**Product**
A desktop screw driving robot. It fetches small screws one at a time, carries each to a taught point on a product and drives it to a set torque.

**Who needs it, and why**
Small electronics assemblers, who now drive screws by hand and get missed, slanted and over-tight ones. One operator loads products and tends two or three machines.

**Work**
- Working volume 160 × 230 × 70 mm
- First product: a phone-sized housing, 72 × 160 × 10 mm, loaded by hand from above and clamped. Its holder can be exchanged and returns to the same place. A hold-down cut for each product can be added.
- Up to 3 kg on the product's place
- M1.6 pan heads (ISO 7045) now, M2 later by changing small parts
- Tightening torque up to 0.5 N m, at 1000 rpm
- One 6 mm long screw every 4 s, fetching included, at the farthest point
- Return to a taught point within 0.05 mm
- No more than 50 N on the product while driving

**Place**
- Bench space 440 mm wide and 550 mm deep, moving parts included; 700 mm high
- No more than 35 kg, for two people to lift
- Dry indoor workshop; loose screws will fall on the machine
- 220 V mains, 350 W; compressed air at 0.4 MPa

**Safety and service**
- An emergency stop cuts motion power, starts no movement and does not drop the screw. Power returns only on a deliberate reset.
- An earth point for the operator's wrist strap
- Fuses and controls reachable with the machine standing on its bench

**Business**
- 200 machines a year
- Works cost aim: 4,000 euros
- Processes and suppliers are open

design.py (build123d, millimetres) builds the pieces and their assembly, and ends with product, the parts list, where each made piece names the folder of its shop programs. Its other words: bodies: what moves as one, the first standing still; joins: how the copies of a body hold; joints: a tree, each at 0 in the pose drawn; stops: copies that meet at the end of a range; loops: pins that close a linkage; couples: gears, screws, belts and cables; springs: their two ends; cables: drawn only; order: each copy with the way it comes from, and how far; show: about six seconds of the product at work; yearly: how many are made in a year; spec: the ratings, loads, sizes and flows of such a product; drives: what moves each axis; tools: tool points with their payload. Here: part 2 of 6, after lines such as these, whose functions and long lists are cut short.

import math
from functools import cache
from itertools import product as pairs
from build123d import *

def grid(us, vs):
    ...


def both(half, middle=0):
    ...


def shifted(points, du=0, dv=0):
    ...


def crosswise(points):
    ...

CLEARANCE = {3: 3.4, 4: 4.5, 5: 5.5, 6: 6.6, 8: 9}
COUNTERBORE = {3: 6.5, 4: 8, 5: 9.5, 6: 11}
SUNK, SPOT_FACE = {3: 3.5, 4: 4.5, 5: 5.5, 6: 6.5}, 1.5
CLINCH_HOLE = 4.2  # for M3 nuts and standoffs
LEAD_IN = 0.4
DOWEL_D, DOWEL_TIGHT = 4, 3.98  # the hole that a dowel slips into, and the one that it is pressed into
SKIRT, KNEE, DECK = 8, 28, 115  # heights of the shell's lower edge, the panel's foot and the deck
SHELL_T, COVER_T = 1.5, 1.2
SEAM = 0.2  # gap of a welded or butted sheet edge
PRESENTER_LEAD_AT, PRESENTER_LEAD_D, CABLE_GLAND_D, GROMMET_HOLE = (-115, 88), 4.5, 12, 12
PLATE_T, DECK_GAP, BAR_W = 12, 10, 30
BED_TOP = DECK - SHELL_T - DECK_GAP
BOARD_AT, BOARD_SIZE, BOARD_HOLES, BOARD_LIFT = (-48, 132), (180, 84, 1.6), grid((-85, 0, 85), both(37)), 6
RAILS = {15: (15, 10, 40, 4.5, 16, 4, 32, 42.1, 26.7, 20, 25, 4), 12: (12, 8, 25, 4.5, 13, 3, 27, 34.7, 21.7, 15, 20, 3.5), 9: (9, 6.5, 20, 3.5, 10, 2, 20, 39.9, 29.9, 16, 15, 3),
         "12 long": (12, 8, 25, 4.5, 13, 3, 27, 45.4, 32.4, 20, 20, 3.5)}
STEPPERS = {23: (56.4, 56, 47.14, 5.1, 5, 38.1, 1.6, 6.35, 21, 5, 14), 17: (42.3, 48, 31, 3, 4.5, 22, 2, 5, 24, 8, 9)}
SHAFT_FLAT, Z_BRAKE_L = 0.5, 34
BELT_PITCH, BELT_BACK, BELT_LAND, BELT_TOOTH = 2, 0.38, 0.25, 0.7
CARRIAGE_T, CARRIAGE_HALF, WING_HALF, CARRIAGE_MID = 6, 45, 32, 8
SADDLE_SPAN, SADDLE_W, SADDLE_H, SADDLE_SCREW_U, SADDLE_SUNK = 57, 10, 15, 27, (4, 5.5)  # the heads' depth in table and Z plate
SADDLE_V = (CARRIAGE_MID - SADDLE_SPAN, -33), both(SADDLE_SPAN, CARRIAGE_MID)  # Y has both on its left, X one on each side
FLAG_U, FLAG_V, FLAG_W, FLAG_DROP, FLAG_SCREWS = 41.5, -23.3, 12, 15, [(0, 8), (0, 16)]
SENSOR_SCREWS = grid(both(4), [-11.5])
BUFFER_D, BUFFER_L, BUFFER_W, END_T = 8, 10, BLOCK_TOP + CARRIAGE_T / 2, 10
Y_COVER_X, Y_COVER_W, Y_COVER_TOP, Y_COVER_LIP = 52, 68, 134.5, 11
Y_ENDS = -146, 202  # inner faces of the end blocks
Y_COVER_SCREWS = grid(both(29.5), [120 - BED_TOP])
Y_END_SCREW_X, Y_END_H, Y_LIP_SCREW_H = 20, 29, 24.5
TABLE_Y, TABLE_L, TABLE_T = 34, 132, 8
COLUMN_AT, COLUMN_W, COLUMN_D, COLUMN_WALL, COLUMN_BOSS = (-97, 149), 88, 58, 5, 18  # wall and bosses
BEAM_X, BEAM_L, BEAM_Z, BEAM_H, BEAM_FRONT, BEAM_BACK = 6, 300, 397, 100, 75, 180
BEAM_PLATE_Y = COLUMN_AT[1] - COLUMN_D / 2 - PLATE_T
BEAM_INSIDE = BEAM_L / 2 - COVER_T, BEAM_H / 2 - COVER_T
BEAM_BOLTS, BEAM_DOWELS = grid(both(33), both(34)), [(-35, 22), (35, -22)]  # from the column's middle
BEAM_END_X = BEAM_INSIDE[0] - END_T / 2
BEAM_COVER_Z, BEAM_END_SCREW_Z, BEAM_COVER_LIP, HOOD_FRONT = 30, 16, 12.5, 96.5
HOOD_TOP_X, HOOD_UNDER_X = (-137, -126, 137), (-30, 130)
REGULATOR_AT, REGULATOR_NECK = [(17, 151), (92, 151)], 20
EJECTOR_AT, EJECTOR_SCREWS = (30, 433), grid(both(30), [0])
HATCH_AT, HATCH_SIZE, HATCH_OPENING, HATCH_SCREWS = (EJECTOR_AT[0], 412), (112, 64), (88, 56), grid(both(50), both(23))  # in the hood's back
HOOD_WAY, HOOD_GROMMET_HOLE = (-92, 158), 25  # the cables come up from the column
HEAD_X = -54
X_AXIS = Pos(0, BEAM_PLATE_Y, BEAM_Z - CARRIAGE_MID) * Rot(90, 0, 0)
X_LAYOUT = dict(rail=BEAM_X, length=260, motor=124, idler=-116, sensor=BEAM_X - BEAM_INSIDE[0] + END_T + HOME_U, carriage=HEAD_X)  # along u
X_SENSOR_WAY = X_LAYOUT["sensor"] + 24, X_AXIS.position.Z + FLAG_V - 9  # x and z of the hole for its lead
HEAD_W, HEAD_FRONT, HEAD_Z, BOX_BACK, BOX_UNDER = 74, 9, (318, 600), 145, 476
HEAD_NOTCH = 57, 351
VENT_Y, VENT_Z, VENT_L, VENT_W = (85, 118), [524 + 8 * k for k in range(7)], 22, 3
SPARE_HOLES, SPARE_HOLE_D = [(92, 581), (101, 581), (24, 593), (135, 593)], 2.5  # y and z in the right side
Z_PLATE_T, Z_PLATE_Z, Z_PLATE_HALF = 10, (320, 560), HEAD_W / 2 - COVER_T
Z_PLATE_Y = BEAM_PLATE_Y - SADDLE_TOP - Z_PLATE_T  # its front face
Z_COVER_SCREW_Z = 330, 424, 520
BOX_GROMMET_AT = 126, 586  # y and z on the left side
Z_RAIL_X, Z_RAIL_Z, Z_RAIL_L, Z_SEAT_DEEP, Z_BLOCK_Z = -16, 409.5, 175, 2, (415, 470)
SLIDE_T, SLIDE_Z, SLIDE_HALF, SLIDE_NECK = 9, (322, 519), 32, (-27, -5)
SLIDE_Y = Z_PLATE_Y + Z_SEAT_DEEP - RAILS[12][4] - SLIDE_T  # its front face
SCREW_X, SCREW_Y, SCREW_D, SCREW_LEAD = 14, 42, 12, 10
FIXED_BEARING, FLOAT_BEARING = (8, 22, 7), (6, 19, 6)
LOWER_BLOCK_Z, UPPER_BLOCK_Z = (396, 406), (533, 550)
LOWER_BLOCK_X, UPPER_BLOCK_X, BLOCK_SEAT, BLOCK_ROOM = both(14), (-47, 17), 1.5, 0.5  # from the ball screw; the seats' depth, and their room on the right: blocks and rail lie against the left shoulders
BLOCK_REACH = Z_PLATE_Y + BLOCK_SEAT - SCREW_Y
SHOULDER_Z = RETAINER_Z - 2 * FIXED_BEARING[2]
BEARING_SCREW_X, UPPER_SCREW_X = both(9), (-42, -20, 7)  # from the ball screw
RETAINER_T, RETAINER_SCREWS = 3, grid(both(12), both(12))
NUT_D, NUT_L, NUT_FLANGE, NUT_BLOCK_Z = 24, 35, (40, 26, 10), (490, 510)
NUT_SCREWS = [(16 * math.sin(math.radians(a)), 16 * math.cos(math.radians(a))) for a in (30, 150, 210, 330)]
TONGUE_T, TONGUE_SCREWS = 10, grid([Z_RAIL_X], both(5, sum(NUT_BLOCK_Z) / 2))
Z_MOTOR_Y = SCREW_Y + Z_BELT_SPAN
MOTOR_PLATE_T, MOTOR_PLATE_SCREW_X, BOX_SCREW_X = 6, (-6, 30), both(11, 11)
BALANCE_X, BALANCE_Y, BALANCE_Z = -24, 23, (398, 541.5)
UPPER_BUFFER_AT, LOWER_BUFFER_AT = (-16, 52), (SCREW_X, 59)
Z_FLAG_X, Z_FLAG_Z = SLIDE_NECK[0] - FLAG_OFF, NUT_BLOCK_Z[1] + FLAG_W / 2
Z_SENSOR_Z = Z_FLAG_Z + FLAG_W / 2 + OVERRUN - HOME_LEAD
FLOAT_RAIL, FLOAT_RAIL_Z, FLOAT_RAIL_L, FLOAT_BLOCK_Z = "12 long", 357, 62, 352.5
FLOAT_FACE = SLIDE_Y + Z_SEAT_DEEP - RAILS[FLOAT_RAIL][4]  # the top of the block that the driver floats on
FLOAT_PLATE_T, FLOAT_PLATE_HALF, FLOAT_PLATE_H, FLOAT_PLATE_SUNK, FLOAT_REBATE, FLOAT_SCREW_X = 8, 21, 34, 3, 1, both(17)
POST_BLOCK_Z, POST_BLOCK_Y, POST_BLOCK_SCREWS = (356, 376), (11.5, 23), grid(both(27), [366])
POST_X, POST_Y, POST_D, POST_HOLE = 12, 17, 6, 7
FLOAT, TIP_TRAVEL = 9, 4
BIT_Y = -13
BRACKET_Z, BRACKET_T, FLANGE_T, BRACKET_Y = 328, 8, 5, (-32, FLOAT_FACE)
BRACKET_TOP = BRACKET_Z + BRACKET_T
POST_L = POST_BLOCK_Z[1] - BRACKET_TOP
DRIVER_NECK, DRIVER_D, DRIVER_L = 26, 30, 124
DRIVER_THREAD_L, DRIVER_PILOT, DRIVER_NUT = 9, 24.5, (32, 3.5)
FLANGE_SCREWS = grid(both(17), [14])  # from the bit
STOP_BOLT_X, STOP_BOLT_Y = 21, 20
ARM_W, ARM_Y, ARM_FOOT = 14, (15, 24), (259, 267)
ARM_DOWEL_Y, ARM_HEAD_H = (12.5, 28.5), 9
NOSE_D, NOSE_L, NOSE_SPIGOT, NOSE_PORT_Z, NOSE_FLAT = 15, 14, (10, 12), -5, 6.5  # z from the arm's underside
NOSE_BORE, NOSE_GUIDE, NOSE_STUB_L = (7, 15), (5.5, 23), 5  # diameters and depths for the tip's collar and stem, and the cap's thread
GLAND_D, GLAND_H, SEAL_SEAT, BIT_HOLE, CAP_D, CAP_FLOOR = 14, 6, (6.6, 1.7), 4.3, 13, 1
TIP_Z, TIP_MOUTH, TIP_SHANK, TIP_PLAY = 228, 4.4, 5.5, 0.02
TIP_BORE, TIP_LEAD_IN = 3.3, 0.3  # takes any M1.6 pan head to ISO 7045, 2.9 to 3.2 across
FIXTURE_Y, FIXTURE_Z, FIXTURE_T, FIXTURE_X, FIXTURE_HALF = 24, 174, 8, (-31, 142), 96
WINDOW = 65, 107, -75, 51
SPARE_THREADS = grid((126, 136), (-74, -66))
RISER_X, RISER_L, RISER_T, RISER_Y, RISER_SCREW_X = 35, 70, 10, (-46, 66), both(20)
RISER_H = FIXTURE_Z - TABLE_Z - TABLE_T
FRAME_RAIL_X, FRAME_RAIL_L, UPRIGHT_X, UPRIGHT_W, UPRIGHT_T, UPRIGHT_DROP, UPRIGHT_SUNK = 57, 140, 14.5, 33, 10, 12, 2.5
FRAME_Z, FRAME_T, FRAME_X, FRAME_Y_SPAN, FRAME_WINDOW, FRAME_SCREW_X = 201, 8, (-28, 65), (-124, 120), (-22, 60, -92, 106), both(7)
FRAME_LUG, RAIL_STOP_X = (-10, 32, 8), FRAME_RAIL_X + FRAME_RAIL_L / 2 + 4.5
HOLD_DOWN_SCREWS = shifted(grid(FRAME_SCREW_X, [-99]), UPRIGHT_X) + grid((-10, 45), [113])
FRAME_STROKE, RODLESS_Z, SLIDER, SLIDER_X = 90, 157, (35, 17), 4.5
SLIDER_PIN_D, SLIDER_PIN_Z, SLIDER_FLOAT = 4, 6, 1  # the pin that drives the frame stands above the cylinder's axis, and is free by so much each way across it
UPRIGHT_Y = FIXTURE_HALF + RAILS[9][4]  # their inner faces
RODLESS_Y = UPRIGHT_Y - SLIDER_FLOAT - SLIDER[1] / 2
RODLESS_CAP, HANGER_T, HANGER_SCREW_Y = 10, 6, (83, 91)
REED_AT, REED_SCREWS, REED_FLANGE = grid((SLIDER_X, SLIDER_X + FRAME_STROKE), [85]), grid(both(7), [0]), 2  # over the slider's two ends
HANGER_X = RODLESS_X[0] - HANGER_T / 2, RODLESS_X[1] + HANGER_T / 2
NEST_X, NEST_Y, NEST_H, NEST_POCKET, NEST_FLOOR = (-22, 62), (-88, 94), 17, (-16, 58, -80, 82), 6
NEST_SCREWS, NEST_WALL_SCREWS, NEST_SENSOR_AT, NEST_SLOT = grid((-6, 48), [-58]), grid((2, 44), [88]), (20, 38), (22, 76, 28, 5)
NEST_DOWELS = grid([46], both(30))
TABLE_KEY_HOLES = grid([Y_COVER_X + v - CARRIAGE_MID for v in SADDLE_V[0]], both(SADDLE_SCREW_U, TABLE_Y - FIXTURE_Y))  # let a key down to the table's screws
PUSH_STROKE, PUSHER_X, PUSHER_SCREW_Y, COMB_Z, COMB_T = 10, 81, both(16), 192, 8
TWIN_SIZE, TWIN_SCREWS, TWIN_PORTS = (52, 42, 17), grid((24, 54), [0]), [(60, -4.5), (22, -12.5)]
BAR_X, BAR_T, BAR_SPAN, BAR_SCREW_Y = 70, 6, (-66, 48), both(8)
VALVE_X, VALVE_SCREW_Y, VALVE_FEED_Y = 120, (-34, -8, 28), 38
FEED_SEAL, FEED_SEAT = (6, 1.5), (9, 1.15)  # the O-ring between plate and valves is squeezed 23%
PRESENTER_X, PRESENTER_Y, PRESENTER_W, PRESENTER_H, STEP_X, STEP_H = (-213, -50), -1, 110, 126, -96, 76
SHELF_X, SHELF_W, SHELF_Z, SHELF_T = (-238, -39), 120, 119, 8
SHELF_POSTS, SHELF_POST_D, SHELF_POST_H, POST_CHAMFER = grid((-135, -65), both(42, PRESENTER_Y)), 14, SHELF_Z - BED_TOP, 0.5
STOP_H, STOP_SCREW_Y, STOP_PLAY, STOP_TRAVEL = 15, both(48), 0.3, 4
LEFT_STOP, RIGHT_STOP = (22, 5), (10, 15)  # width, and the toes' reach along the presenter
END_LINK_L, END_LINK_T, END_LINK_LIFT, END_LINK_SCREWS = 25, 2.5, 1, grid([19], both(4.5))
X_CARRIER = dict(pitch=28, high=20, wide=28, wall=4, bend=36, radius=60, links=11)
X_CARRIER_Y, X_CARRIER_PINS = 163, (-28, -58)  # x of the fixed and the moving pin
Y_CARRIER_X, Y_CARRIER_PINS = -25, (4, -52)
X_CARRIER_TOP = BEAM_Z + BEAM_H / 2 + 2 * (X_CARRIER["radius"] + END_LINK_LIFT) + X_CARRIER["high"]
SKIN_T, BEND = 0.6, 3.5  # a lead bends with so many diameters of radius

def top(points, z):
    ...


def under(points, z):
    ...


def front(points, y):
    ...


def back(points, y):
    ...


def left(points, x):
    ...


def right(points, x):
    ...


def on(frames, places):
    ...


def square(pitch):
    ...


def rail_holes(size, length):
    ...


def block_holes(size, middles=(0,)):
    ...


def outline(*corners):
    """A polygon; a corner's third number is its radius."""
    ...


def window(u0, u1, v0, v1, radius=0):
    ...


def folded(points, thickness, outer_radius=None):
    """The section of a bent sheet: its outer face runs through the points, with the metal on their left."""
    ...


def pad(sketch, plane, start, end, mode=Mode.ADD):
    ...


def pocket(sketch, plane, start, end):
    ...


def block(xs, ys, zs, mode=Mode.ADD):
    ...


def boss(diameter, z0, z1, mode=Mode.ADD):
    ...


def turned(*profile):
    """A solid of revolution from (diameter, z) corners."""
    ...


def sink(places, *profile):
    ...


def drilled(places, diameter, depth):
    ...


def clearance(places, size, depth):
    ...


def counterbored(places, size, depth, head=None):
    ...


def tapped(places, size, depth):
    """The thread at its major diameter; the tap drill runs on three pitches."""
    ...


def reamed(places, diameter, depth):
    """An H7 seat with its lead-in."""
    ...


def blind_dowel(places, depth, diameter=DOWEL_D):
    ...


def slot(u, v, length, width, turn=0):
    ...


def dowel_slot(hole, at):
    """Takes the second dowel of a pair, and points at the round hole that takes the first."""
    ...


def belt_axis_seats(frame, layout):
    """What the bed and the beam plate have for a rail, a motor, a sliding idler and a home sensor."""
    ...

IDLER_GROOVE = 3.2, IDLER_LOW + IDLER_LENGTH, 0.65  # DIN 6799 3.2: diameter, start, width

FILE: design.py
def make_y_cover():
    """Origin: the middle of its top. The carriage's wing runs under its left lip. It slides out to the front, so its rear end is open"""
    half, drop, bend = Y_COVER_W / 2, DECK + 0.3 - Y_COVER_TOP, 2 * COVER_T
    rear = (Y_ENDS[1] - Y_ENDS[0]) / 2 + END_T
    nose = -rear - COVER_T
    with BuildPart() as cover:
        pad(folded([(half, drop), (half, 0), (-half, 0), (-half, -Y_COVER_LIP)], COVER_T), Plane.XZ, -rear, -nose - bend)
        pad(folded([(nose + 20, 0), (nose, 0), (nose, drop)], COVER_T), Plane.YZ, *both(half - bend))
        block(both(half), (nose, -rear), (drop, -bend - 0.6))
        block((half - COVER_T, half), (SEAM - rear, rear), (drop, -bend - 0.6))
        lip_screw = [(rear - END_T / 2, BED_TOP + Y_LIP_SCREW_H - Y_COVER_TOP)]
        clearance(front(shifted(Y_COVER_SCREWS, 0, BED_TOP - Y_COVER_TOP), nose) + left(lip_screw, -half) + right(lip_screw, half), 3, COVER_T)
    return cover.part


def make_table():
    saddles = [v - CARRIAGE_MID for v in SADDLE_V[0]]
    with BuildPart() as table:
        pad(window(*both(SADDLE_SPAN + SADDLE_W / 2), *both(TABLE_L / 2), 2), Plane.XY, 0, TABLE_T)
        counterbored(top(grid(saddles, both(SADDLE_SCREW_U)), TABLE_T), 4, TABLE_T, SADDLE_SUNK[0])
        reamed(under(grid(saddles, [0]), 0), DOWEL_D, TABLE_T)
        tapped(top(shifted(grid(RISER_SCREW_X, RISER_Y), RISER_X - Y_COVER_X, FIXTURE_Y - TABLE_Y), TABLE_T), 4, TABLE_T)
    return table.part


# ======== X axis
def make_beam_plate():
    """Origin: the middle of its front face"""
    column = COLUMN_AT[0] - BEAM_X
    with BuildPart() as plate:
        block(both(BEAM_INSIDE[0]), (0, PLATE_T), both(BEAM_INSIDE[1]))
        belt_axis_seats(Pos(-BEAM_X, -BEAM_PLATE_Y, -BEAM_Z) * X_AXIS, X_LAYOUT)
        drilled(front(shifted([X_SENSOR_WAY], -BEAM_X, -BEAM_Z), 0), 10, PLATE_T)
        counterbored(front(shifted(BEAM_BOLTS, column), 0), 6, PLATE_T)
        reamed(back(shifted(BEAM_DOWELS, column), PLATE_T), DOWEL_TIGHT, PLATE_T)
        tapped(front(grid(both(BEAM_END_X), both(BEAM_END_SCREW_Z)), 0), 4, PLATE_T)
        tapped(front(shifted(EJECTOR_SCREWS, EJECTOR_AT[0] - BEAM_X, EJECTOR_AT[1] - BEAM_Z), 0), 3, PLATE_T)
        tapped(top(grid(HOOD_TOP_X, [PLATE_T / 2]), BEAM_INSIDE[1]) + under(grid(HOOD_UNDER_X, [PLATE_T / 2]), -BEAM_INSIDE[1]), 3, 6)
    return plate.part


def make_beam_end_block():
    depth = BEAM_PLATE_Y - BEAM_FRONT - COVER_T
    with BuildPart() as end:
        block(both(END_T / 2), (-depth, 0), both(BEAM_INSIDE[1] - 3))
        counterbored(front(grid([0], both(BEAM_END_SCREW_Z)), -depth), 4, depth)
        tapped(front(grid([0], both(BEAM_COVER_Z)), -depth), 3, 7)
        tapped(right([(-BUFFER_W, 0)], END_T / 2), 3, END_T)
    return end.part


def make_beam_cover():
    """Origin: the middle of its face. The carriage's wings run behind its lips."""
    with BuildPart() as cover:
        pad(folded([(BEAM_COVER_LIP, BEAM_H / 2), (0, BEAM_H / 2), (0, -BEAM_H / 2), (BEAM_COVER_LIP, -BEAM_H / 2)], COVER_T, 3), Plane.YZ, *both(BEAM_L / 2))
        clearance(front(grid(both(BEAM_END_X), both(BEAM_COVER_Z)), 0), 3, COVER_T)
    return cover.part


def make_beam_hood():
    """Closes the beam's back, top, underside and ends. Origin: the middle of its back."""
    half, high, bend = BEAM_L / 2, BEAM_H / 2, 2 * COVER_T
    reach, end_reach, column = HOOD_FRONT - BEAM_BACK, BEAM_FRONT + COVER_T + SEAM - BEAM_BACK, COLUMN_AT[0] - BEAM_X
    plate, edge = BEAM_PLATE_Y + PLATE_T / 2 - BEAM_BACK, high - COVER_T - SEAM
    with BuildPart() as hood:
        pad(folded([(0, 0), (0, high), (reach, high)], COVER_T), Plane.YZ, bend - half, half - bend)
        pad(folded([(reach, -high), (0, -high), (0, 0)], COVER_T), Plane.YZ, column + COLUMN_W / 2 + 1, half - bend)
        pad(folded([(half, -20), (half, 0), (-half, 0), (-half, -20)], COVER_T), Plane.XY, bend - high, high - bend)
        block(both(half), (reach, -bend - 0.6), (high - COVER_T, high))
        block((column + COLUMN_W / 2 + 1, half), (reach, -bend - 0.6), (-high, COVER_T - high))
        for x in (-half, half - COVER_T):
            pad(outline((end_reach, -edge, 2.5), (-bend - 0.6, -edge), (-bend - 0.6, edge), (end_reach, edge, 2.5)), Plane.YZ, x, x + COVER_T)
        clearance(top(grid(HOOD_TOP_X, [plate]), high) + under(grid(HOOD_UNDER_X, [plate]), -high), 3, COVER_T)
        drilled(under(shifted(REGULATOR_AT, -BEAM_X, -BEAM_BACK), -high), REGULATOR_NECK + 0.2, COVER_T)
        drilled(top([(X_CARRIER_PINS[0] - dx - BEAM_X, X_CARRIER_Y + dy - BEAM_BACK) for dx, dy in END_LINK_SCREWS], high), CLINCH_HOLE, COVER_T)
        drilled(top(shifted([HOOD_WAY], -BEAM_X, -BEAM_BACK), high), HOOD_GROMMET_HOLE, COVER_T)
        hatch = HATCH_AT[0] - BEAM_X, HATCH_AT[1] - BEAM_Z
        pocket(window(*both(HATCH_OPENING[0] / 2, hatch[0]), *both(HATCH_OPENING[1] / 2, hatch[1]), 5), Plane.XZ, 0, COVER_T)
        drilled(back(shifted(HATCH_SCREWS, *hatch), 0), CLINCH_HOLE, COVER_T)
    return hood.part


def make_hood_hatch():
    """Comes off for the ejector's filter and vacuum switch, while hood, carrier and tubes stay"""
    with BuildPart() as hatch:
        pad(window(*both(HATCH_SIZE[0] / 2), *both(HATCH_SIZE[1] / 2), 4), Plane.XY, 0, COVER_T)
        clearance(top(HATCH_SCREWS, COVER_T), 3, COVER_T)
    return hatch.part


# ======== Z unit
Z_AXIS = Pos(Z_RAIL_X, Z_PLATE_Y + Z_SEAT_DEEP, Z_RAIL_Z) * Rot(90, 0, 0) * Rot(0, 0, 90)  # the rail's seat, from the head's middle
FLOAT_AXIS = Pos(0, SLIDE_Y + Z_SEAT_DEEP, FLOAT_RAIL_Z) * Rot(90, 0, 0) * Rot(0, 0, 90)
Z_SENSOR = Pos(Z_FLAG_X, Z_PLATE_Y, Z_SENSOR_Z) * Rot(90, 0, 0) * Rot(0, 0, 90)
Z_FLAG = Pos(Z_FLAG_X, SLIDE_Y, Z_FLAG_Z) * Rot(90, 0, 0) * Rot(0, 0, -90)
Z_PLATE_AT = Pos(0, Z_PLATE_Y, Z_PLATE_Z[0])


def make_z_plate():
    """The seats of the rail and of both bearing blocks are cut together, and keep the ball screw parallel to the rail. Origin: the middle of its front face's lower edge."""
    z0, height, own = Z_PLATE_Z[0], Z_PLATE_Z[1] - Z_PLATE_Z[0], Z_PLATE_AT.inverse()
    saddles = both(SADDLE_SPAN, BEAM_Z - z0)
    with BuildPart() as plate:
        block(both(Z_PLATE_HALF), (0, Z_PLATE_T), (0, height))
        pocket(window(Z_RAIL_X - RAILS[12][0] / 2, Z_RAIL_X + RAILS[12][0] / 2 + 0.5, -10, Z_RAIL_Z + Z_RAIL_L / 2 + 4 - z0, 3.5), Plane.XZ, -Z_SEAT_DEEP, 0)
        for (left_side, right_side), (low, high) in ((LOWER_BLOCK_X, LOWER_BLOCK_Z), (UPPER_BLOCK_X, UPPER_BLOCK_Z)):
            pocket(window(SCREW_X + left_side, SCREW_X + right_side + BLOCK_ROOM, low - 3.5 - z0, high + 3.5 - z0, 3.5), Plane.XZ, -BLOCK_SEAT, 0)
        tapped(on(own * Z_AXIS, top(rail_holes(12, Z_RAIL_L), 0)), 3, Z_PLATE_T - Z_SEAT_DEEP)
        tapped(on(own * Z_SENSOR, top(SENSOR_SCREWS, 0)), 3, Z_PLATE_T)
        counterbored(front(grid(both(SADDLE_SCREW_U), saddles), 0), 4, Z_PLATE_T, SADDLE_SUNK[1])
        reamed(back(grid([0], saddles), Z_PLATE_T), DOWEL_D, Z_PLATE_T)
        counterbored(back(shifted(grid(BEARING_SCREW_X, [sum(LOWER_BLOCK_Z) / 2]) + grid(UPPER_SCREW_X, [sum(UPPER_BLOCK_Z) / 2]), SCREW_X, -z0), Z_PLATE_T), 4, Z_PLATE_T)
        tapped(top(grid(MOTOR_PLATE_SCREW_X, [Z_PLATE_T / 2]), height), 4, 8)
        screws = grid([Z_PLATE_T / 2], [z - z0 for z in Z_COVER_SCREW_Z])
        tapped(left(screws, -Z_PLATE_HALF) + right(screws, Z_PLATE_HALF), 3, 6)
        drilled(front([(0, Z_SENSOR_Z - z0)], 0), 10, Z_PLATE_T)  # the sensor's lead
    return plate.part


def make_upper_bearing_block():
    """Holds the ball screw's fixed bearings. Origin: on the screw's axis, in the underside."""
    height, (far, half), step = UPPER_BLOCK_Z[1] - UPPER_BLOCK_Z[0], UPPER_BLOCK_X, SLIDE_Y - SCREW_Y
    seat, deep = FIXED_BEARING[1], UPPER_BLOCK_Z[1] - SHOULDER_Z
    with BuildPart() as housing:
        pad(outline((-half, -half, 3), (half, -half, 3), (half, BLOCK_REACH), (far, BLOCK_REACH), (far, step), (-half, step, 5.5)), Plane.XY, 0, height)
        sink(top([(0, 0)], height), (seat + 2 * LEAD_IN, 0), (seat, -LEAD_IN), (seat, -deep), (18, -deep), (18, -height))
        tapped(top(RETAINER_SCREWS, height), 3, 7)
        tapped(back(grid(UPPER_SCREW_X, [height / 2]), BLOCK_REACH), 4, 9.5)
        tapped(front([(BALANCE_X - SCREW_X, BALANCE_Z[1] - UPPER_BLOCK_Z[0])], step), 3, 6)
        tapped(under([(UPPER_BUFFER_AT[0] - SCREW_X, UPPER_BUFFER_AT[1] - SCREW_Y)], 0), 3, 7)
    return housing.part


def make_bearing_retainer():
    with BuildPart() as retainer:
        pad(window(*both(16.5), *both(16.5), 3), Plane.XY, 0, RETAINER_T)
        drilled(top([(0, 0)], RETAINER_T), 18, RETAINER_T)
        clearance(top(RETAINER_SCREWS, RETAINER_T), 3, RETAINER_T)
    return retainer.part


def make_lower_bearing_block():
    """The screw's lower bearing floats in it. Origin: on the screw's axis, in the underside."""
    height, (x0, x1) = LOWER_BLOCK_Z[1] - LOWER_BLOCK_Z[0], LOWER_BLOCK_X
    _, seat, wide = FLOAT_BEARING
    with BuildPart() as housing:
        pad(outline((x0, -13, 6), (x1, -13, 6), (x1, BLOCK_REACH), (x0, BLOCK_REACH)), Plane.XY, 0, height)
        sink(top([(0, 0)], height), (seat + 2 * LEAD_IN, 0), (seat, -LEAD_IN), (seat, -wide - 0.5), (15, -wide - 0.5), (15, -height))
        tapped(back(grid(BEARING_SCREW_X, [height / 2]), BLOCK_REACH), 4, 9.5)
        tapped(top([(0, LOWER_BUFFER_AT[1] - SCREW_Y)], height), 3, height)
    return housing.part


def make_z_motor_plate():
    """Lies on the Z plate's top; the motor hangs under it and slides back to tighten the belt. Origin: on the motor's axis."""
    y0, y1 = Z_PLATE_Y - Z_MOTOR_Y, BOX_BACK - COVER_T - Z_MOTOR_Y
    with BuildPart() as plate:
        block((-26, 21), (y0, y1), (0, MOTOR_PLATE_T))
        pocket(slot(0, 0, STEPPERS[17][5] + 4, STEPPERS[17][5] + 0.1, 90), Plane.XY, 0, MOTOR_PLATE_T)
        for u, v in square(STEPPERS[17][2]):
            pocket(slot(u, v, CLEARANCE[3] + 4, CLEARANCE[3], 90), Plane.XY, 0, MOTOR_PLATE_T)
        clearance(top(shifted(grid(MOTOR_PLATE_SCREW_X, [y0 + Z_PLATE_T / 2]), -SCREW_X), MOTOR_PLATE_T), 4, MOTOR_PLATE_T)
        tapped(back(shifted(grid(BOX_SCREW_X, [MOTOR_PLATE_T / 2]), -SCREW_X), y1), 3, 7)
    return plate.part


SLIDE_AT = Pos(0, SLIDE_Y, SLIDE_Z[0])


def make_z_slide():
    """Origin: the middle of its front face's lower edge."""
    z0, height, own = SLIDE_Z[0], SLIDE_Z[1] - SLIDE_Z[0], SLIDE_AT.inverse()
    waist, neck, half_rail = FLOAT_RAIL_Z + FLOAT_RAIL_L / 2 - z0, NUT_BLOCK_Z[0] - 6 - z0, RAILS[FLOAT_RAIL][0] / 2
    with BuildPart() as slide:
        pad(outline((-SLIDE_HALF, 0), (SLIDE_HALF, 0), (SLIDE_HALF, waist), (-2, waist, 5.5), (-2, neck - 2), (SLIDE_NECK[1], neck + 3, 6), (SLIDE_NECK[1], height), (SLIDE_NECK[0], height),
                    (SLIDE_NECK[0], neck + 3, 6), (-SLIDE_HALF, neck - 2)), Plane.XZ, -SLIDE_T, 0)
        clearance(front([(Z_RAIL_X + v, u - z0) for u, v in block_holes(12, Z_BLOCK_Z)], 0), 3, SLIDE_T)
        tapped(front(shifted(TONGUE_SCREWS + POST_BLOCK_SCREWS, 0, -z0), 0), 4, SLIDE_T)
        tapped(front([(BALANCE_X, BALANCE_Z[0] - z0)], 0) + on(own * Z_FLAG, top(FLAG_SCREWS, 0)), 3, SLIDE_T)
        pocket(window(-half_rail, half_rail + 0.5, -10, waist + 4, 3.5), Plane.XZ, -Z_SEAT_DEEP, 0)  # the float's rail lies against the left shoulder
        tapped(on(own * FLOAT_AXIS, top(rail_holes(FLOAT_RAIL, FLOAT_RAIL_L), 0)), 3, SLIDE_T - Z_SEAT_DEEP)
    return slide.part


def make_nut_block():
    """Origin: on the screw's axis, in the underside. Its tongue lies on the slide."""
    height, face, tip = NUT_BLOCK_Z[1] - NUT_BLOCK_Z[0], SLIDE_Y - SCREW_Y, SLIDE_NECK[0] + 2 - SCREW_X
    with BuildPart() as housing:
        pad(outline((-15, -20, 3), (15, -20, 3), (15, 20, 3), (-15, 20, 3), (-15, face, 3.5), (tip, face), (tip, face - TONGUE_T), (-15, face - TONGUE_T, 3.5)), Plane.XY, 0, height)
        reamed(top([(0, 0)], height), NUT_D + 0.05, height)
        tapped(top(NUT_SCREWS, height), 4, 10)
        clearance(front(shifted(TONGUE_SCREWS, -SCREW_X, -NUT_BLOCK_Z[0]), face - TONGUE_T), 4, TONGUE_T)
    return housing.part


def make_post_block():
    """Bridges the float's guide. It seats the springs and takes the stops at both ends; the posts pass clear through it. Origin: midway between them, in the underside."""
    height, (y0, y1), foot, span = POST_BLOCK_Z[1] - POST_BLOCK_Z[0], (y - POST_Y for y in POST_BLOCK_Y), SLIDE_Y - POST_Y, FLOAT_PLATE_HALF + 1
    side = [(SLIDE_HALF, y0), (SLIDE_HALF, foot), (span, foot), (span, y1, 3.5)]
    with BuildPart() as bridge:
        pad(outline(*side, *[(-u, *rest) for u, *rest in side[::-1]]), Plane.XY, 0, height)
        drilled(top(grid(both(POST_X), [0]), height), POST_HOLE, height)
        counterbored(front(shifted(POST_BLOCK_SCREWS, 0, -POST_BLOCK_Z[0]), y0), 4, foot - y0)
    return bridge.part


FLOAT_PLATE_AT = Pos(0, FLOAT_FACE - FLOAT_PLATE_T / 2, BRACKET_TOP - FLOAT_REBATE)


def make_float_carriage():
    """Joins the driver's bracket to the preloaded block of the float's rail. Origin: the middle of its foot."""
    middle = FLOAT_BLOCK_Z - FLOAT_PLATE_AT.position.Z
    with BuildPart() as plate:
        block(both(FLOAT_PLATE_HALF), both(FLOAT_PLATE_T / 2), (0, FLOAT_PLATE_H))
        counterbored(front(crosswise(block_holes(FLOAT_RAIL, [middle])), -FLOAT_PLATE_T / 2), 3, FLOAT_PLATE_T, FLOAT_PLATE_SUNK)
        tapped(under(grid(FLOAT_SCREW_X, [0]), 0), 4, 11)
    return plate.part


def make_z_cover():
    """Front, top and two sides; the right one runs back along the motor's box. Origin: the middle of the front's lower edge."""
    half, height, bend = HEAD_W / 2, HEAD_Z[1] - HEAD_Z[0], 2 * COVER_T
    deep, box, box_under = Z_PLATE_Y + Z_PLATE_T - HEAD_FRONT, BOX_BACK - HEAD_FRONT, BOX_UNDER - HEAD_Z[0]
    with BuildPart() as cover:
        pad(folded([(-half, deep), (-half, 0), (half, 0), (half, deep)], COVER_T), Plane.XY, 0, height - bend)
        pad(folded([(box, height), (0, height), (0, 0)], COVER_T), Plane.YZ, *both(half - bend))
        block(both(half), (bend + 0.6, box), (height - COVER_T, height))
        pad(outline((bend + 0.6, 0), (deep, 0), (deep, box_under), (box, box_under), (box, height - COVER_T - SEAM), (bend + 0.6, height - COVER_T - SEAM)), Plane.YZ, half - COVER_T, half)
        block((-half, COVER_T - half), (bend + 0.6, deep), (0, height - COVER_T - SEAM))
        pocket(window(*both(HEAD_NOTCH[0] / 2), -10, HEAD_NOTCH[1] - HEAD_Z[0], 3), Plane.XZ, -COVER_T, 0)
        with BuildSketch(Plane.YZ) as vents:
            with Locations(*shifted(grid(VENT_Y, VENT_Z), -HEAD_FRONT, -HEAD_Z[0])):
                SlotOverall(VENT_L, VENT_W)
        extrude(vents.sketch, amount=half, mode=Mode.SUBTRACT)
        drilled(right(shifted(SPARE_HOLES, -HEAD_FRONT, -HEAD_Z[0]), half), SPARE_HOLE_D, COVER_T)
        screws = shifted(grid([Z_PLATE_Y + Z_PLATE_T / 2], Z_COVER_SCREW_Z), -HEAD_FRONT, -HEAD_Z[0])
        clearance(left(screws, -half) + right(screws, half), 3, COVER_T)
    return cover.part


def make_z_rear_cover():
    """Back and left side of the motor's box. Origin: on its inner face, level with its screws"""
    level, inner, half = Z_PLATE_Z[1] + MOTOR_PLATE_T / 2, BOX_BACK - COVER_T, HEAD_W / 2
    with BuildPart() as cover:
        pad(folded([(Z_PLATE_HALF - SEAM, COVER_T), (-half, COVER_T), (-half, Z_PLATE_Y + Z_PLATE_T + SEAM - inner)], COVER_T), Plane.XY, BOX_UNDER - level, HEAD_Z[1] - COVER_T - SEAM - level)
        with BuildSketch(Plane.YZ) as vents:
            with Locations(*shifted(grid(VENT_Y, VENT_Z), 5 - inner, -level)):
                SlotOverall(VENT_L, VENT_W)
        extrude(vents.sketch, amount=-half, mode=Mode.SUBTRACT)
        drilled(left(shifted([BOX_GROMMET_AT], -inner, -level), -half), GROMMET_HOLE, COVER_T)
        clearance(front(grid(BOX_SCREW_X, [0]), 0), 3, COVER_T)
    return cover.part


def make_carrier_bracket():
    """The X carrier's moving end hangs under its shelf. Origin: on its inner face, level with its screws."""
    shelf = X_CARRIER_TOP - Z_PLATE_Z[1] - MOTOR_PLATE_T / 2 + SHELL_T
    with BuildPart() as bracket:
        pad(folded([(X_CARRIER_Y + X_CARRIER["wide"] / 2 - BOX_BACK, shelf), (0, shelf), (0, -6)], SHELL_T), Plane.YZ, -34, 28)
        block((-12, 28), (8, 40), (shelf - SHELL_T, shelf), Mode.SUBTRACT)  # room for the links
        clearance(front(grid(BOX_SCREW_X, [0]), 0), 3, SHELL_T)
        drilled(top([(X_CARRIER_PINS[1] - dx - HEAD_X, X_CARRIER_Y + dy - BOX_BACK) for dx, dy in END_LINK_SCREWS], shelf), CLINCH_HOLE, SHELL_T)
    return bracket.part


# ======== Driver bracket and nose; their origins lie on the bit's axis
def make_driver_bracket():
    """The driver's pilot and the nose arm's dowels have their seats in this one piece, which keeps the nose on the bit's axis."""
    (y0, y1), (nut_d, nut_h) = (y - BIT_Y for y in BRACKET_Y), DRIVER_NUT
    side, dowels = [(24, y0, 6), (24, 18, 6), (26.5, 22), (26.5, y1, 3)], shifted(grid([0], ARM_DOWEL_Y), 0, -BIT_Y)
    with BuildPart() as bracket:
        pad(outline(*side, *[(-u, *rest) for u, *rest in side[::-1]]), Plane.XY, 0, BRACKET_T)
        drilled(top([(0, 0)], BRACKET_T), nut_d + 1, nut_h + 1)  # room for the driver's nut
        reamed(top([(0, 0)], BRACKET_T - nut_h - 1), DRIVER_PILOT + 0.03, BRACKET_T)
        tapped(top(FLANGE_SCREWS, BRACKET_T), 3, BRACKET_T)
        tapped(top(grid(both(POST_X), [POST_Y - BIT_Y]), BRACKET_T), 5, BRACKET_T)
        tapped(top(grid(both(STOP_BOLT_X), [STOP_BOLT_Y - BIT_Y]), BRACKET_T), 4, BRACKET_T)
        block(both(30), (y1 - FLOAT_PLATE_T, y1), (BRACKET_T - FLOAT_REBATE, BRACKET_T), Mode.SUBTRACT)  # squares the float's carriage
        clearance(top([(0, sum(ARM_Y) / 2 - BIT_Y)] + grid(FLOAT_SCREW_X, [y1 - FLOAT_PLATE_T / 2]), BRACKET_T), 4, BRACKET_T)
        reamed(under(dowels[:1], 0), DOWEL_D, BRACKET_T)
        pocket(dowel_slot(*dowels), Plane.XY, 0, BRACKET_T)
    return bracket.part


def make_driver_flange():
    """The driver's neck turns freely in it until the lever points to the right; its nut then locks the two together."""
    with BuildPart() as flange:
        pad(window(*both(22), -18, 19, 6), Plane.XY, 0, FLANGE_T)
        reamed(top([(0, 0)], FLANGE_T), DRIVER_NECK + 0.1, FLANGE_T)
        clearance(top(FLANGE_SCREWS, FLANGE_T), 3, FLANGE_T)
    return flange.part


def make_nose_arm():
    (y0, y1), dowels = (y - BIT_Y for y in ARM_Y), [y - BIT_Y for y in ARM_DOWEL_Y]
    foot, height = ARM_FOOT[1] - ARM_FOOT[0], BRACKET_Z - ARM_FOOT[0]
    near, far, neck = dowels[0] - DOWEL_D, dowels[1] + DOWEL_D, height - ARM_HEAD_H
    with BuildPart() as arm:
        pad(outline((-8, 0), (y1, 0, 16), (y1, neck, 3.5), (far, neck), (far, height), (near, height), (near, neck), (y0, neck, 3.5), (y0, foot, 9), (-8, foot)), Plane.YZ, *both(ARM_W / 2))
        reamed(under([(0, 0)], 0), NOSE_SPIGOT[0] + 0.03, foot)
        tapped(top([(0, (y0 + y1) / 2)], height), 4, 11)
        blind_dowel(top(grid([0], dowels), height), 6, DOWEL_TIGHT)
    return arm.part


NOSE_THREAD_L, NOSE_PITCH, NOSE_RELIEF, NOSE_CHAMFERS, GLAND_CHAMFER = 4.5, 0.75, (9, 1.2), (0.5, 0.6), 0.5


def make_nose_body():
    """The vacuum chamber; both its ends are M10 x 0.75. Origin: the shoulder under the arm."""
    (spigot, tall), (bore, deep), (guide, end), (seat, low), (lower, upper), (core, relief) = NOSE_SPIGOT, NOSE_BORE, NOSE_GUIDE, SEAL_SEAT, NOSE_CHAMFERS, NOSE_RELIEF
    step = NOSE_STUB_L - NOSE_L
    with BuildPart() as body:
        add(turned((bore + LEAD_IN, -NOSE_L), (spigot - 2 * lower, -NOSE_L), (spigot, lower - NOSE_L), (spigot, step - relief), (core, step - relief), (core, step), (NOSE_D, step), (NOSE_D, 0),
                   (spigot, 0), (spigot, tall - upper), (spigot - 2 * upper, tall), (seat, tall), (seat, tall - low), (BIT_HOLE, tall - low), (BIT_HOLE, end - NOSE_L),
                   (guide, end - NOSE_L), (guide, deep - NOSE_L), (bore, deep - NOSE_L), (bore, LEAD_IN / 2 - NOSE_L)))
        for xs in ((NOSE_FLAT, NOSE_D), (-NOSE_D, -NOSE_FLAT)):  # one seats the fitting's gasket; they take a 13 spanner
            block(xs, both(NOSE_D), (-NOSE_L, 0), Mode.SUBTRACT)
        drilled(right([(0, NOSE_PORT_Z)], NOSE_FLAT), 5, NOSE_FLAT)  # M5 port
    return body.part


def cap_nut(diameter, height, hole):
    """M10 x 0.75, knurled. Origin: its open end."""
    with BuildPart() as cap:
        add(turned((NOSE_SPIGOT[0], 0), (diameter, 0), (diameter, height - GLAND_CHAMFER), (diameter - 2 * GLAND_CHAMFER, height), (hole, height), (hole, NOSE_THREAD_L), (NOSE_SPIGOT[0], NOSE_THREAD_L)))
    return cap.part


def make_nose_gland():
    """Clamps the nose to the arm and keeps the seal in its seat."""
    return cap_nut(GLAND_D, GLAND_H, BIT_HOLE)


CAP_H, CAP_HOLE = NOSE_THREAD_L + CAP_FLOOR, TIP_SHANK + 0.2


def make_nose_cap():
    """Is screwed home on the body's end; the tip's collar rests all round on its floor. It comes off by hand to change the tip."""
    return cap_nut(CAP_D, CAP_H, CAP_HOLE)

TIP_CONE, TIP_COLLAR_D, TIP_STEM_D, TIP_TAPER = (5, 11), NOSE_BORE[0] - TIP_PLAY, NOSE_GUIDE[0] - TIP_PLAY, (4.9, 1)
TIP_COLLAR = [ARM_FOOT[0] - NOSE_L - TIP_Z + z for z in (0, 2.5)]
TIP_L, TIP_PORT = TIP_COLLAR[0] + NOSE_GUIDE[1] - TIP_TRAVEL, (2, ARM_FOOT[0] + NOSE_PORT_Z - TIP_Z)


def make_nose_tip():
    """The change part for one size of screw, here M1.6. Hardened; its ground collar and stem guide it over 18, and the collar seals by its close fit. Origin: its mouth."""
    (low, high), (point, taper) = TIP_COLLAR, TIP_TAPER
    with BuildPart() as tip:
        add(turned((TIP_BORE, TIP_LEAD_IN), (TIP_BORE + 2 * TIP_LEAD_IN, 0), (TIP_MOUTH, 0), (TIP_MOUTH, TIP_CONE[0]), (TIP_SHANK, TIP_CONE[1]), (TIP_SHANK, low), (TIP_COLLAR_D, low), (TIP_COLLAR_D, high),
                   (TIP_STEM_D, high), (TIP_STEM_D, TIP_L - taper), (point, TIP_L), (TIP_BORE, TIP_L)))
        drilled(right([(0, TIP_PORT[1])], TIP_STEM_D), TIP_PORT[0], 2 * TIP_STEM_D)  # joins the bore to the chamber
    return tip.part


def coil(outer, wire, length):
    with BuildPart() as spring:
        boss(outer, 0, length)
        boss(outer - 2 * wire, 0, length, Mode.SUBTRACT)
    return spring.part


# Springs: outer diameter, wire, fitted length
FLOAT_SPRING = 9, 0.8, POST_BLOCK_Z[0] - BRACKET_TOP
TIP_SPRING = 6.7, 0.5, NOSE_BORE[1] - TIP_COLLAR[1] + TIP_COLLAR[0]
ANCHOR_D = 3
BALANCE_SPRING = 14, 1.3, BALANCE_Z[1] - BALANCE_Z[0] - ANCHOR_D


def make_float_spring():
    return coil(*FLOAT_SPRING)


def make_tip_spring():
    return coil(*TIP_SPRING)


def make_balance_spring():
    return coil(*BALANCE_SPRING)


# ======== Fixture
def make_riser():
    with BuildPart() as riser:
        block(both(RISER_L / 2), both(RISER_T / 2), (0, RISER_H))
        clearance(top(grid(RISER_SCREW_X, [0]), RISER_H), 4, RISER_H)
    return riser.part


Y_LINK_SCREWS = [(Y_CARRIER_X + dx, Y_CARRIER_PINS[1] + dy - FIXTURE_Y) for dy, dx in END_LINK_SCREWS]


def make_fixture_plate():
    (x0, x1), half = FIXTURE_X, FIXTURE_HALF
    with BuildPart() as plate:
        pad(outline((x0, -half, 2), (x1, -half, 2), (x1, -59, 2), (x1 - 11, -59, 5.5), (x1 - 11, 59, 5.5), (x1, 59, 2), (x1, half, 2), (x0, half, 2), (x0, -50, 2), (x0 - 5, -56, 2), (x0 - 5, -70, 2), (x0, -76, 6)), Plane.XY, 0, FIXTURE_T)
        pocket(window(*WINDOW, 5.5), Plane.XY, 0, FIXTURE_T)
        counterbored(top(shifted(grid(RISER_SCREW_X, RISER_Y), RISER_X) + TWIN_SCREWS, FIXTURE_T), 4, FIXTURE_T)
        counterbored(top(grid(HANGER_X, HANGER_SCREW_Y) + grid([VALVE_X], VALVE_SCREW_Y), FIXTURE_T), 3, FIXTURE_T)
        tapped(top(NEST_SCREWS + NEST_WALL_SCREWS + Y_LINK_SCREWS + SPARE_THREADS, FIXTURE_T), 3, FIXTURE_T)
        tapped(under([hole for at in REED_AT for hole in shifted(REED_SCREWS, *at)], 0), 3, 5)
        tapped(top([(VALVE_X, VALVE_FEED_Y)], FIXTURE_T), 5, FIXTURE_T)  # the air goes through the plate to the valves
        drilled(under([(VALVE_X, VALVE_FEED_Y)], 0), *FEED_SEAT)
        clearance(top(TABLE_KEY_HOLES, FIXTURE_T), 4, FIXTURE_T)
        reamed(top(NEST_DOWELS, FIXTURE_T), DOWEL_TIGHT, FIXTURE_T)
        drilled(top([NEST_SENSOR_AT], FIXTURE_T), 6, FIXTURE_T)  # M6 x 0.75, for the presence sensor
        holes = shifted(rail_holes(9, FRAME_RAIL_L), FRAME_RAIL_X, FIXTURE_T / 2)
        tapped(front(holes, -half) + back(holes, half), 3, 6)
        tapped(front([(RAIL_STOP_X, FIXTURE_T / 2)], -half), 4, 10)
    return plate.part


def make_nest():
    """The change part that takes the product; the push bar comes in through its right wall, to 4 inside the pocket, and clamps the product against the left one."""
    x0, x1, y0, y1 = NEST_POCKET
    with BuildPart() as nest:
        pad(window(*NEST_X, *NEST_Y, 2), Plane.XY, 0, NEST_H)
        pocket(window(*NEST_POCKET, 6), Plane.XY, NEST_FLOOR, NEST_H)
        pocket(window(x1 - 20, NEST_X[1] + 10, BAR_SPAN[0] - 3, BAR_SPAN[1] + 3), Plane.XY, NEST_FLOOR, NEST_H)
        for y in (-45, 0, 45):  # finger room
            pocket(window(NEST_X[0] - 10, x0 + 20, *both(10, y)), Plane.XY, NEST_FLOOR, NEST_H)
        for x, y in ((10, -38), (32, -38), (2, 12)):  # room for what stands out of the product
            pocket(slot(x, y, 26, 10, 90), Plane.XY, NEST_FLOOR - 2, NEST_FLOOR)
        pocket(slot(*NEST_SLOT), Plane.XY, 0, NEST_FLOOR)
        counterbored(top(NEST_SCREWS, NEST_FLOOR), 3, NEST_FLOOR)
        counterbored(top(NEST_WALL_SCREWS, NEST_H), 3, NEST_H)
        clearance(top(TABLE_KEY_HOLES, NEST_FLOOR), 4, NEST_FLOOR)
        reamed(under(NEST_DOWELS, 0), DOWEL_D + 0.05, NEST_FLOOR)
        clearance(top([NEST_SENSOR_AT], NEST_FLOOR), 6, NEST_FLOOR)  # the nest lifts off over the presence sensor
    return nest.part


UPRIGHT_TOP = FRAME_Z - FIXTURE_Z - FIXTURE_T / 2


def upright(drop):
    """Origin: the middle of the guide block's face; the piece lies toward -y."""
    with BuildPart() as post:
        pad(outline((-UPRIGHT_W / 2, -drop, 2), (UPRIGHT_W / 2, -drop, 2), (UPRIGHT_W / 2, UPRIGHT_TOP), (-UPRIGHT_W / 2, UPRIGHT_TOP)), Plane.XZ, 0, UPRIGHT_T)
        counterbored(front(block_holes(9), -UPRIGHT_T), 3, UPRIGHT_T, UPRIGHT_SUNK)
        tapped(top(grid(FRAME_SCREW_X, [-UPRIGHT_T / 2]), UPRIGHT_TOP), 3, 6)
    return post.part


def make_front_upright():
    return upright(UPRIGHT_DROP)


def make_rear_upright():
    """The pin on the cylinder's slider drives it by a slot in its tail, and leaves the slider free to follow its tube"""
    level = RODLESS_Z + SLIDER_PIN_Z - FIXTURE_Z - FIXTURE_T / 2
    with BuildPart() as post:
        add(upright(8 - level))
        pocket(slot(UPRIGHT_X - SLIDER_X, level, SLIDER_PIN_D + 2 * SLIDER_FLOAT, SLIDER_PIN_D + 0.05, 90), Plane.XZ, 0, UPRIGHT_T)
    return post.part


FRAME_SCREWS = shifted(grid(FRAME_SCREW_X, both(UPRIGHT_Y + UPRIGHT_T / 2)), UPRIGHT_X)


def make_top_frame():
    """Slides aside for loading. Its four threads take the hold-down plate that is cut for each product; none is fitted."""
    (x0, x1), (y0, y1), (lug0, lug1, reach) = FRAME_X, FRAME_Y_SPAN, FRAME_LUG
    with BuildPart() as frame:
        pad(outline((x0, y0, 1.5), (x1, y0, 1.5), (x1, y1, 1.5), (lug1, y1, 3.5), (lug1, y1 + reach, 3), (lug0, y1 + reach, 3), (lug0, y1, 3.5), (x0, y1, 1.5)), Plane.XY, 0, FRAME_T)
        pocket(window(*FRAME_WINDOW, 3.5), Plane.XY, 0, FRAME_T)
        clearance(top(FRAME_SCREWS, FRAME_T), 3, FRAME_T)
        tapped(top(HOLD_DOWN_SCREWS, FRAME_T), 3, FRAME_T)
    return frame.part


def make_cylinder_hanger():
    """Its step lets the guide block pass. Origin: on the rodless cylinder's axis"""
    height, y0, y1 = FIXTURE_Z - RODLESS_Z, HANGER_SCREW_Y[0] - 4 - RODLESS_Y, HANGER_SCREW_Y[1] + 4 - RODLESS_Y
    with BuildPart() as hanger:
        pad(outline((y0, -9, 4), (9, -9, 4), (9, 9, 4), (y1, 9, 3.5), (y1, height), (y0, height)), Plane.YZ, *both(HANGER_T / 2))
        drilled(right([(0, 0)], HANGER_T / 2), 10.5, HANGER_T)
        tapped(top(shifted(grid([0], HANGER_SCREW_Y), 0, -RODLESS_Y), height), 3, 7)
    return hanger.part


def make_pusher_post():
    """Stands on the twin-rod cylinder's end plate. Origin: between its screws."""
    height = COMB_Z - FIXTURE_Z + 1
    with BuildPart() as post:
        block((-5, 12), both(22), (0, height))
        clearance(top(grid([0], PUSHER_SCREW_Y), height), 3, height)
    return post.part


def make_pusher_plate():
    """Its slots set the push bar to the product's width. Origin: between its screws."""
    with BuildPart() as plate:
        pad(window(BAR_X - PUSHER_X, 23, *both(30), 2), Plane.XY, 0, COMB_T)
        for y in (*PUSHER_SCREW_Y, 0):
            pocket(slot(6, y, 26, COUNTERBORE[3]), Plane.XY, COMB_T - SUNK[3], COMB_T)
            pocket(slot(6, y, 26 - COUNTERBORE[3] + CLEARANCE[3], CLEARANCE[3]), Plane.XY, 0, COMB_T)
        tapped(left(grid(BAR_SCREW_Y, [COMB_T / 2]), BAR_X - PUSHER_X), 3, 7)
    return plate.part


def make_push_bar():
    with BuildPart() as bar:
        pad(window(*BAR_SPAN, -3, COMB_T, 1), Plane.YZ, -BAR_T, 0)
        counterbored(left(grid(BAR_SCREW_Y, [COMB_T / 2]), -BAR_T), 3, BAR_T)
    return bar.part


# ======== Presenter shelf
STOP_SCREWS = grid((PRESENTER_X[0] - LEFT_STOP[0] / 2, PRESENTER_X[1] + RIGHT_STOP[0] / 2), STOP_SCREW_Y)
SHELF_AT = Pos(sum(SHELF_X) / 2, PRESENTER_Y, SHELF_Z)


def make_shelf():
    x, half = sum(SHELF_X) / 2, (SHELF_X[1] - SHELF_X[0]) / 2
    with BuildPart() as shelf:
        pad(window(*both(half), *both(SHELF_W / 2), 1.5), Plane.XY, 0, SHELF_T)
        counterbored(top(shifted(SHELF_POSTS, -x, -PRESENTER_Y), SHELF_T), 5, SHELF_T)
        tapped(top(shifted(STOP_SCREWS, -x), SHELF_T), 4, SHELF_T)
    return shelf.part


def make_shelf_post():
    with BuildPart() as post:
        boss(SHELF_POST_D, 0, SHELF_POST_H)
        chamfer(post.edges().filter_by(GeomType.CIRCLE), POST_CHAMFER)
        clearance(top([(0, 0)], SHELF_POST_H), 5, SHELF_POST_H)
    return post.part


def presenter_stop(width, toe):
    """A bar along one end of the presenter, which lies toward +x, with a toe round each of its corners.
    Its slots set the pick-up point on the bit's line; one stop is pushed back and the other forward, so that no play is left."""
    inner = PRESENTER_W / 2 + STOP_PLAY
    with BuildPart() as stop:
        pad(window(-width, toe, *both(SHELF_W / 2), 1.5), Plane.XY, 0, STOP_H)
        block((0, toe), both(inner), (0, STOP_H), Mode.SUBTRACT)
        drilled(top(grid([1.5], both(inner - 1.5)), STOP_H), 5.5, STOP_H)  # corner reliefs
        for y in STOP_SCREW_Y:
            pocket(slot(-width / 2, y, CLEARANCE[4] + STOP_TRAVEL, CLEARANCE[4], 90), Plane.XY, 0, STOP_H)
    return stop.part


def make_left_stop():
    return presenter_stop(*LEFT_STOP)


def make_right_stop():
    return presenter_stop(*RIGHT_STOP)


def make_stop_board():
    with BuildPart() as board:
        pad(window(*both(BOARD_SIZE[0] / 2), *both(BOARD_SIZE[1] / 2)), Plane.XY, 0, BOARD_SIZE[2])
        drilled(top(BOARD_HOLES, BOARD_SIZE[2]), 3.2, BOARD_SIZE[2])
    return board.part


# ======== Standard fasteners; a screw's origin is the face that bears on the work
SOCKET_KEY = {3: 2.5, 4: 3, 5: 4, 6: 5, 8: 6}


def hexagon(across_flats, z0, z1, mode=Mode.ADD):
    with BuildSketch() as shape:
        RegularPolygon(across_flats / 2, 6, major_radius=False)
    pad(shape.sketch, Plane.XY, z0, z1, mode)


def shank(size, length):
    return [(size, 0), (size, 0.12 * size - length), (0.76 * size, -length), (0, -length)]


def cap_screw(size, length):
    head = {3: 5.5, 4: 7, 5: 8.5, 6: 10, 8: 13}[size]
    with BuildPart() as screw:
        add(turned((0, size), (head - 0.2 * size, size), (head, 0.9 * size), (head, 0), *shank(size, length)))
        hexagon(SOCKET_KEY[size], 0.45 * size, size, Mode.SUBTRACT)
    return screw.part


def button_screw(size, length):
    head, high = 1.9 * size, 0.55 * size
    with BuildPart() as screw:
        with BuildSketch(Plane.XZ):
            with BuildLine():
                Polyline((0.38 * size, high), (0, high), *[(d / 2, z) for d, z in shank(size, length)[::-1]], (head / 2, 0), (head / 2, 0.15 * high))
                RadiusArc((head / 2, 0.15 * high), (0.38 * size, high), -size)
            make_face()
        revolve(axis=Axis.Z)
        hexagon(SOCKET_KEY[size] - 0.5, 0.4 * high, high, Mode.SUBTRACT)
    return screw.part


def set_screw(size, length):
    with BuildPart() as screw:
        add(turned((0, 0), *shank(size, length)))
        hexagon(size / 2, -size / 2, 0, Mode.SUBTRACT)
    return screw.part


def nut(size, across_flats, high):
    with BuildPart() as part:
        hexagon(across_flats, 0, high)
        edge, corners = 0.17 * high, 1.16 * across_flats
        add(turned((size, 0), (across_flats, 0), (corners, edge), (corners, high - edge), (across_flats, high), (size, high)), mode=Mode.INTERSECT)
    return part.part


def ring(bore, outer, z0, z1):
    return turned((bore, z0), (outer, z0), (outer, z1), (bore, z1))


def dowel(length):
    return turned((0, 0), (DOWEL_D - 0.8, 0), (DOWEL_D, 0.4), (DOWEL_D, length - 0.4), (DOWEL_D - 0.8, length), (0, length))


def clinch_nut():
    return turned((3, -0.9), (CLINCH_HOLE, -0.9), (CLINCH_HOLE, 0), (6.3, 0), (6.3, 1.5), (3, 1.5))


def e_clip():
    with BuildPart() as clip:
        add(ring(IDLER_GROOVE[0], 7, 0, 0.6))
        block((0, 4), both(1.35), (0, 0.6), Mode.SUBTRACT)
    return clip.part


def deck_standoff():
    with BuildPart() as standoff:
        hexagon(7, 0, DECK_GAP)
        boss(4, -8, 0)
        drilled(top([(0, 0)], DECK_GAP), 4, 7)
    return standoff.part


def shoulder_screw(diameter, length, head, size, thread):
    across, high = head
    with BuildPart() as screw:
        add(turned((0, high), (across - 0.6, high), (across, high - 0.3), (across, 0), (diameter - 0.02, 0), (diameter - 0.02, -length), *[(d, z - length) for d, z in shank(size, thread)]))
        hexagon(diameter / 2, high / 2, high, Mode.SUBTRACT)
    return screw.part


GUIDE_POST = POST_D, POST_L, (10, 4.5), 5, 9.5
SLIDER_PIN = SLIDER_PIN_D, UPRIGHT_T + 2 * SLIDER_FLOAT, (7, 3), 3, 7


def spring_anchor():
    reach = SLIDE_Y - BALANCE_Y + BALANCE_SPRING[0] / 2 + 0.5
    with BuildPart() as anchor:
        add(turned((0, reach + 1.5), (5, reach + 1.5), (5, reach), (ANCHOR_D, reach), *shank(3, 4.5)))
        hexagon(5.5, 0, 6)
    return anchor.part


def rubber_foot():
    return turned((0, 10), (6, 10), (6, 0), (25, 0), (22, -SKIRT), (0, -SKIRT))


def buffer():
    return turned((0, BUFFER_L), (BUFFER_D - 2, BUFFER_L), (BUFFER_D, BUFFER_L - 1), (BUFFER_D, 0), *shank(3, 5.5))


def grommet(hole, sheet, leads=()):
    with BuildPart() as rubber:
        add(turned(*[(hole + more, z) for more, z in ((-4, 2), (3, 2), (4, 1), (4, 0), (0, 0), (0, -sheet), (4, -sheet), (3, -sheet - 2), (-4, -sheet - 2))]))
        if leads:
            boss(hole - 2, *both(SKIN_T / 2))
        for x, y, diameter in leads:
            drilled(top([(x, y)], SKIN_T), diameter + 1, 2 * SKIN_T)
    return rubber.part


def cable_gland():
    with BuildPart() as gland:
        add(turned((0, -7), (CABLE_GLAND_D, -7), (CABLE_GLAND_D, 0), (15, 0), (15, 1), (14.4, 1), (14.4, 16), (13, 19), (9.4, 21), (0, 21)))
        for z0, z1 in ((1, 5), (6, 13.5)):
            hexagon(15, z0, z1)
        boss(7, -7, 21, Mode.SUBTRACT)
    return gland.part


def o_ring(bore, cord):
    with BuildPart() as seal:
        Torus((bore + cord) / 2, cord / 2)
    return seal.part


# ======== Guides and drives, bought
def inner_ring(bore, outer, wide):
    return ring(bore, bore + 0.32 * (outer - bore), 0, wide)


def outer_ring(bore, outer, wide):
    shield, land = bore + 0.32 * (outer - bore) + 0.04, outer - 0.25 * (outer - bore)
    return turned((shield, 0.3), (land, 0.3), (land, 0), (outer, 0), (outer, wide), (land, wide), (land, wide - 0.3), (shield, wide - 0.3))


def rail_section(size, play=0):
    wide, high = RAILS[size][:2]
    waist, track = 0.83 * wide / 2 + play, 0.68 * high
    side = [(wide / 2 + play, 0), (wide / 2 + play, track - 1.2), (waist, track), (wide / 2 + play, track + 1.2), (wide / 2 + play, high + play)]
    return outline(*side, *[(-v, w) for v, w in side[::-1]])


def rail(size, length):
    high, deep = RAILS[size][1], RAILS[size][3]
    with BuildPart() as part:
        pad(rail_section(size), Plane.YZ, *both(length / 2))
        sink(top(rail_holes(size, length), high), (6, 0), (6, -deep), (3.5, -deep), (3.5, -high))
    return part.part


def guide_block(size, span=None, drop=0.4):
    """With a span, a slice of the block's section: an end seal."""
    high, gap, wide, length, steel, _, _, deep = RAILS[size][4:]
    with BuildPart() as part:
        if span:
            block(span, both(wide / 2 - drop), (gap, high - drop))
        else:
            block(both(steel / 2), both(wide / 2), (gap, high))
            block(both(length / 2 - 1.5), both(wide / 2 - drop), (gap, high - drop))
            drilled(top(block_holes(size), high), 3, deep)
        pocket(rail_section(size, 0.15), Plane.YZ, *both(length))
    return part.part


def end_seals(size):
    half = RAILS[size][7] / 2
    with BuildPart() as seals:
        for span in ((-half, 1.5 - half), (half - 1.5, half)):
            add(guide_block(size, span))
    return seals.part


def stepper_slice(frame, z0, z1):
    side, _, pitch = STEPPERS[frame][:3]
    with BuildSketch() as section:
        Rectangle(side, side)
        if frame == 23:
            with Locations(*square(pitch + 5)):
                RectangleRounded(14.6, 14.6, 4.8, mode=Mode.SUBTRACT)
        else:
            chamfer(section.vertices(), 4.5)
    pad(section.sketch, Plane.XY, z0, z1)


def stepper_caps(frame):
    """The flange's face lies on z = 0; the plug is on the rear cap, at -x on the large motor and at -y on the small one."""
    side, length, pitch, hole, deep, pilot, pilot_h, shaft, _, front_cap, rear_cap = STEPPERS[frame]
    with BuildPart() as caps:
        if frame == 23:
            pad(window(*both(side / 2), *both(side / 2), 4), Plane.XY, -front_cap, 0)
            block((-side / 2 - 7, -side / 2), both(9), (1 - length, 8 - length))
        else:
            stepper_slice(frame, -front_cap, 0)
            stepper_slice(frame, -length - Z_BRAKE_L, -length)  # the brake, which closes without current
            block(both(8), (-side / 2 - 6, -side / 2), (1 - length, 8 - length))
        stepper_slice(frame, -length, rear_cap - length)
        boss(pilot, 0, pilot_h)
        drilled(top(square(pitch), 0), hole, deep)
        boss(shaft + 0.1, -front_cap, pilot_h, Mode.SUBTRACT)
    return caps.part


def stepper_stator(frame):
    length, front_cap, rear_cap = STEPPERS[frame][1], *STEPPERS[frame][9:]
    with BuildPart() as stator:
        stepper_slice(frame, rear_cap - length, -front_cap)
    return stator.part


def flat_shaft(diameter, end, flat_length):
    block(both(diameter), (diameter / 2 - SHAFT_FLAT, diameter), (end - flat_length, end), Mode.SUBTRACT)


def stepper_shaft(frame):
    diameter, length, front_cap = STEPPERS[frame][7:10]
    with BuildPart() as shaft:
        boss(diameter, 0.05 - front_cap, length)
        flat_shaft(diameter, length, 16)
    return shaft.part


def pitch_radius(teeth):
    return teeth * BELT_PITCH / (2 * math.pi)
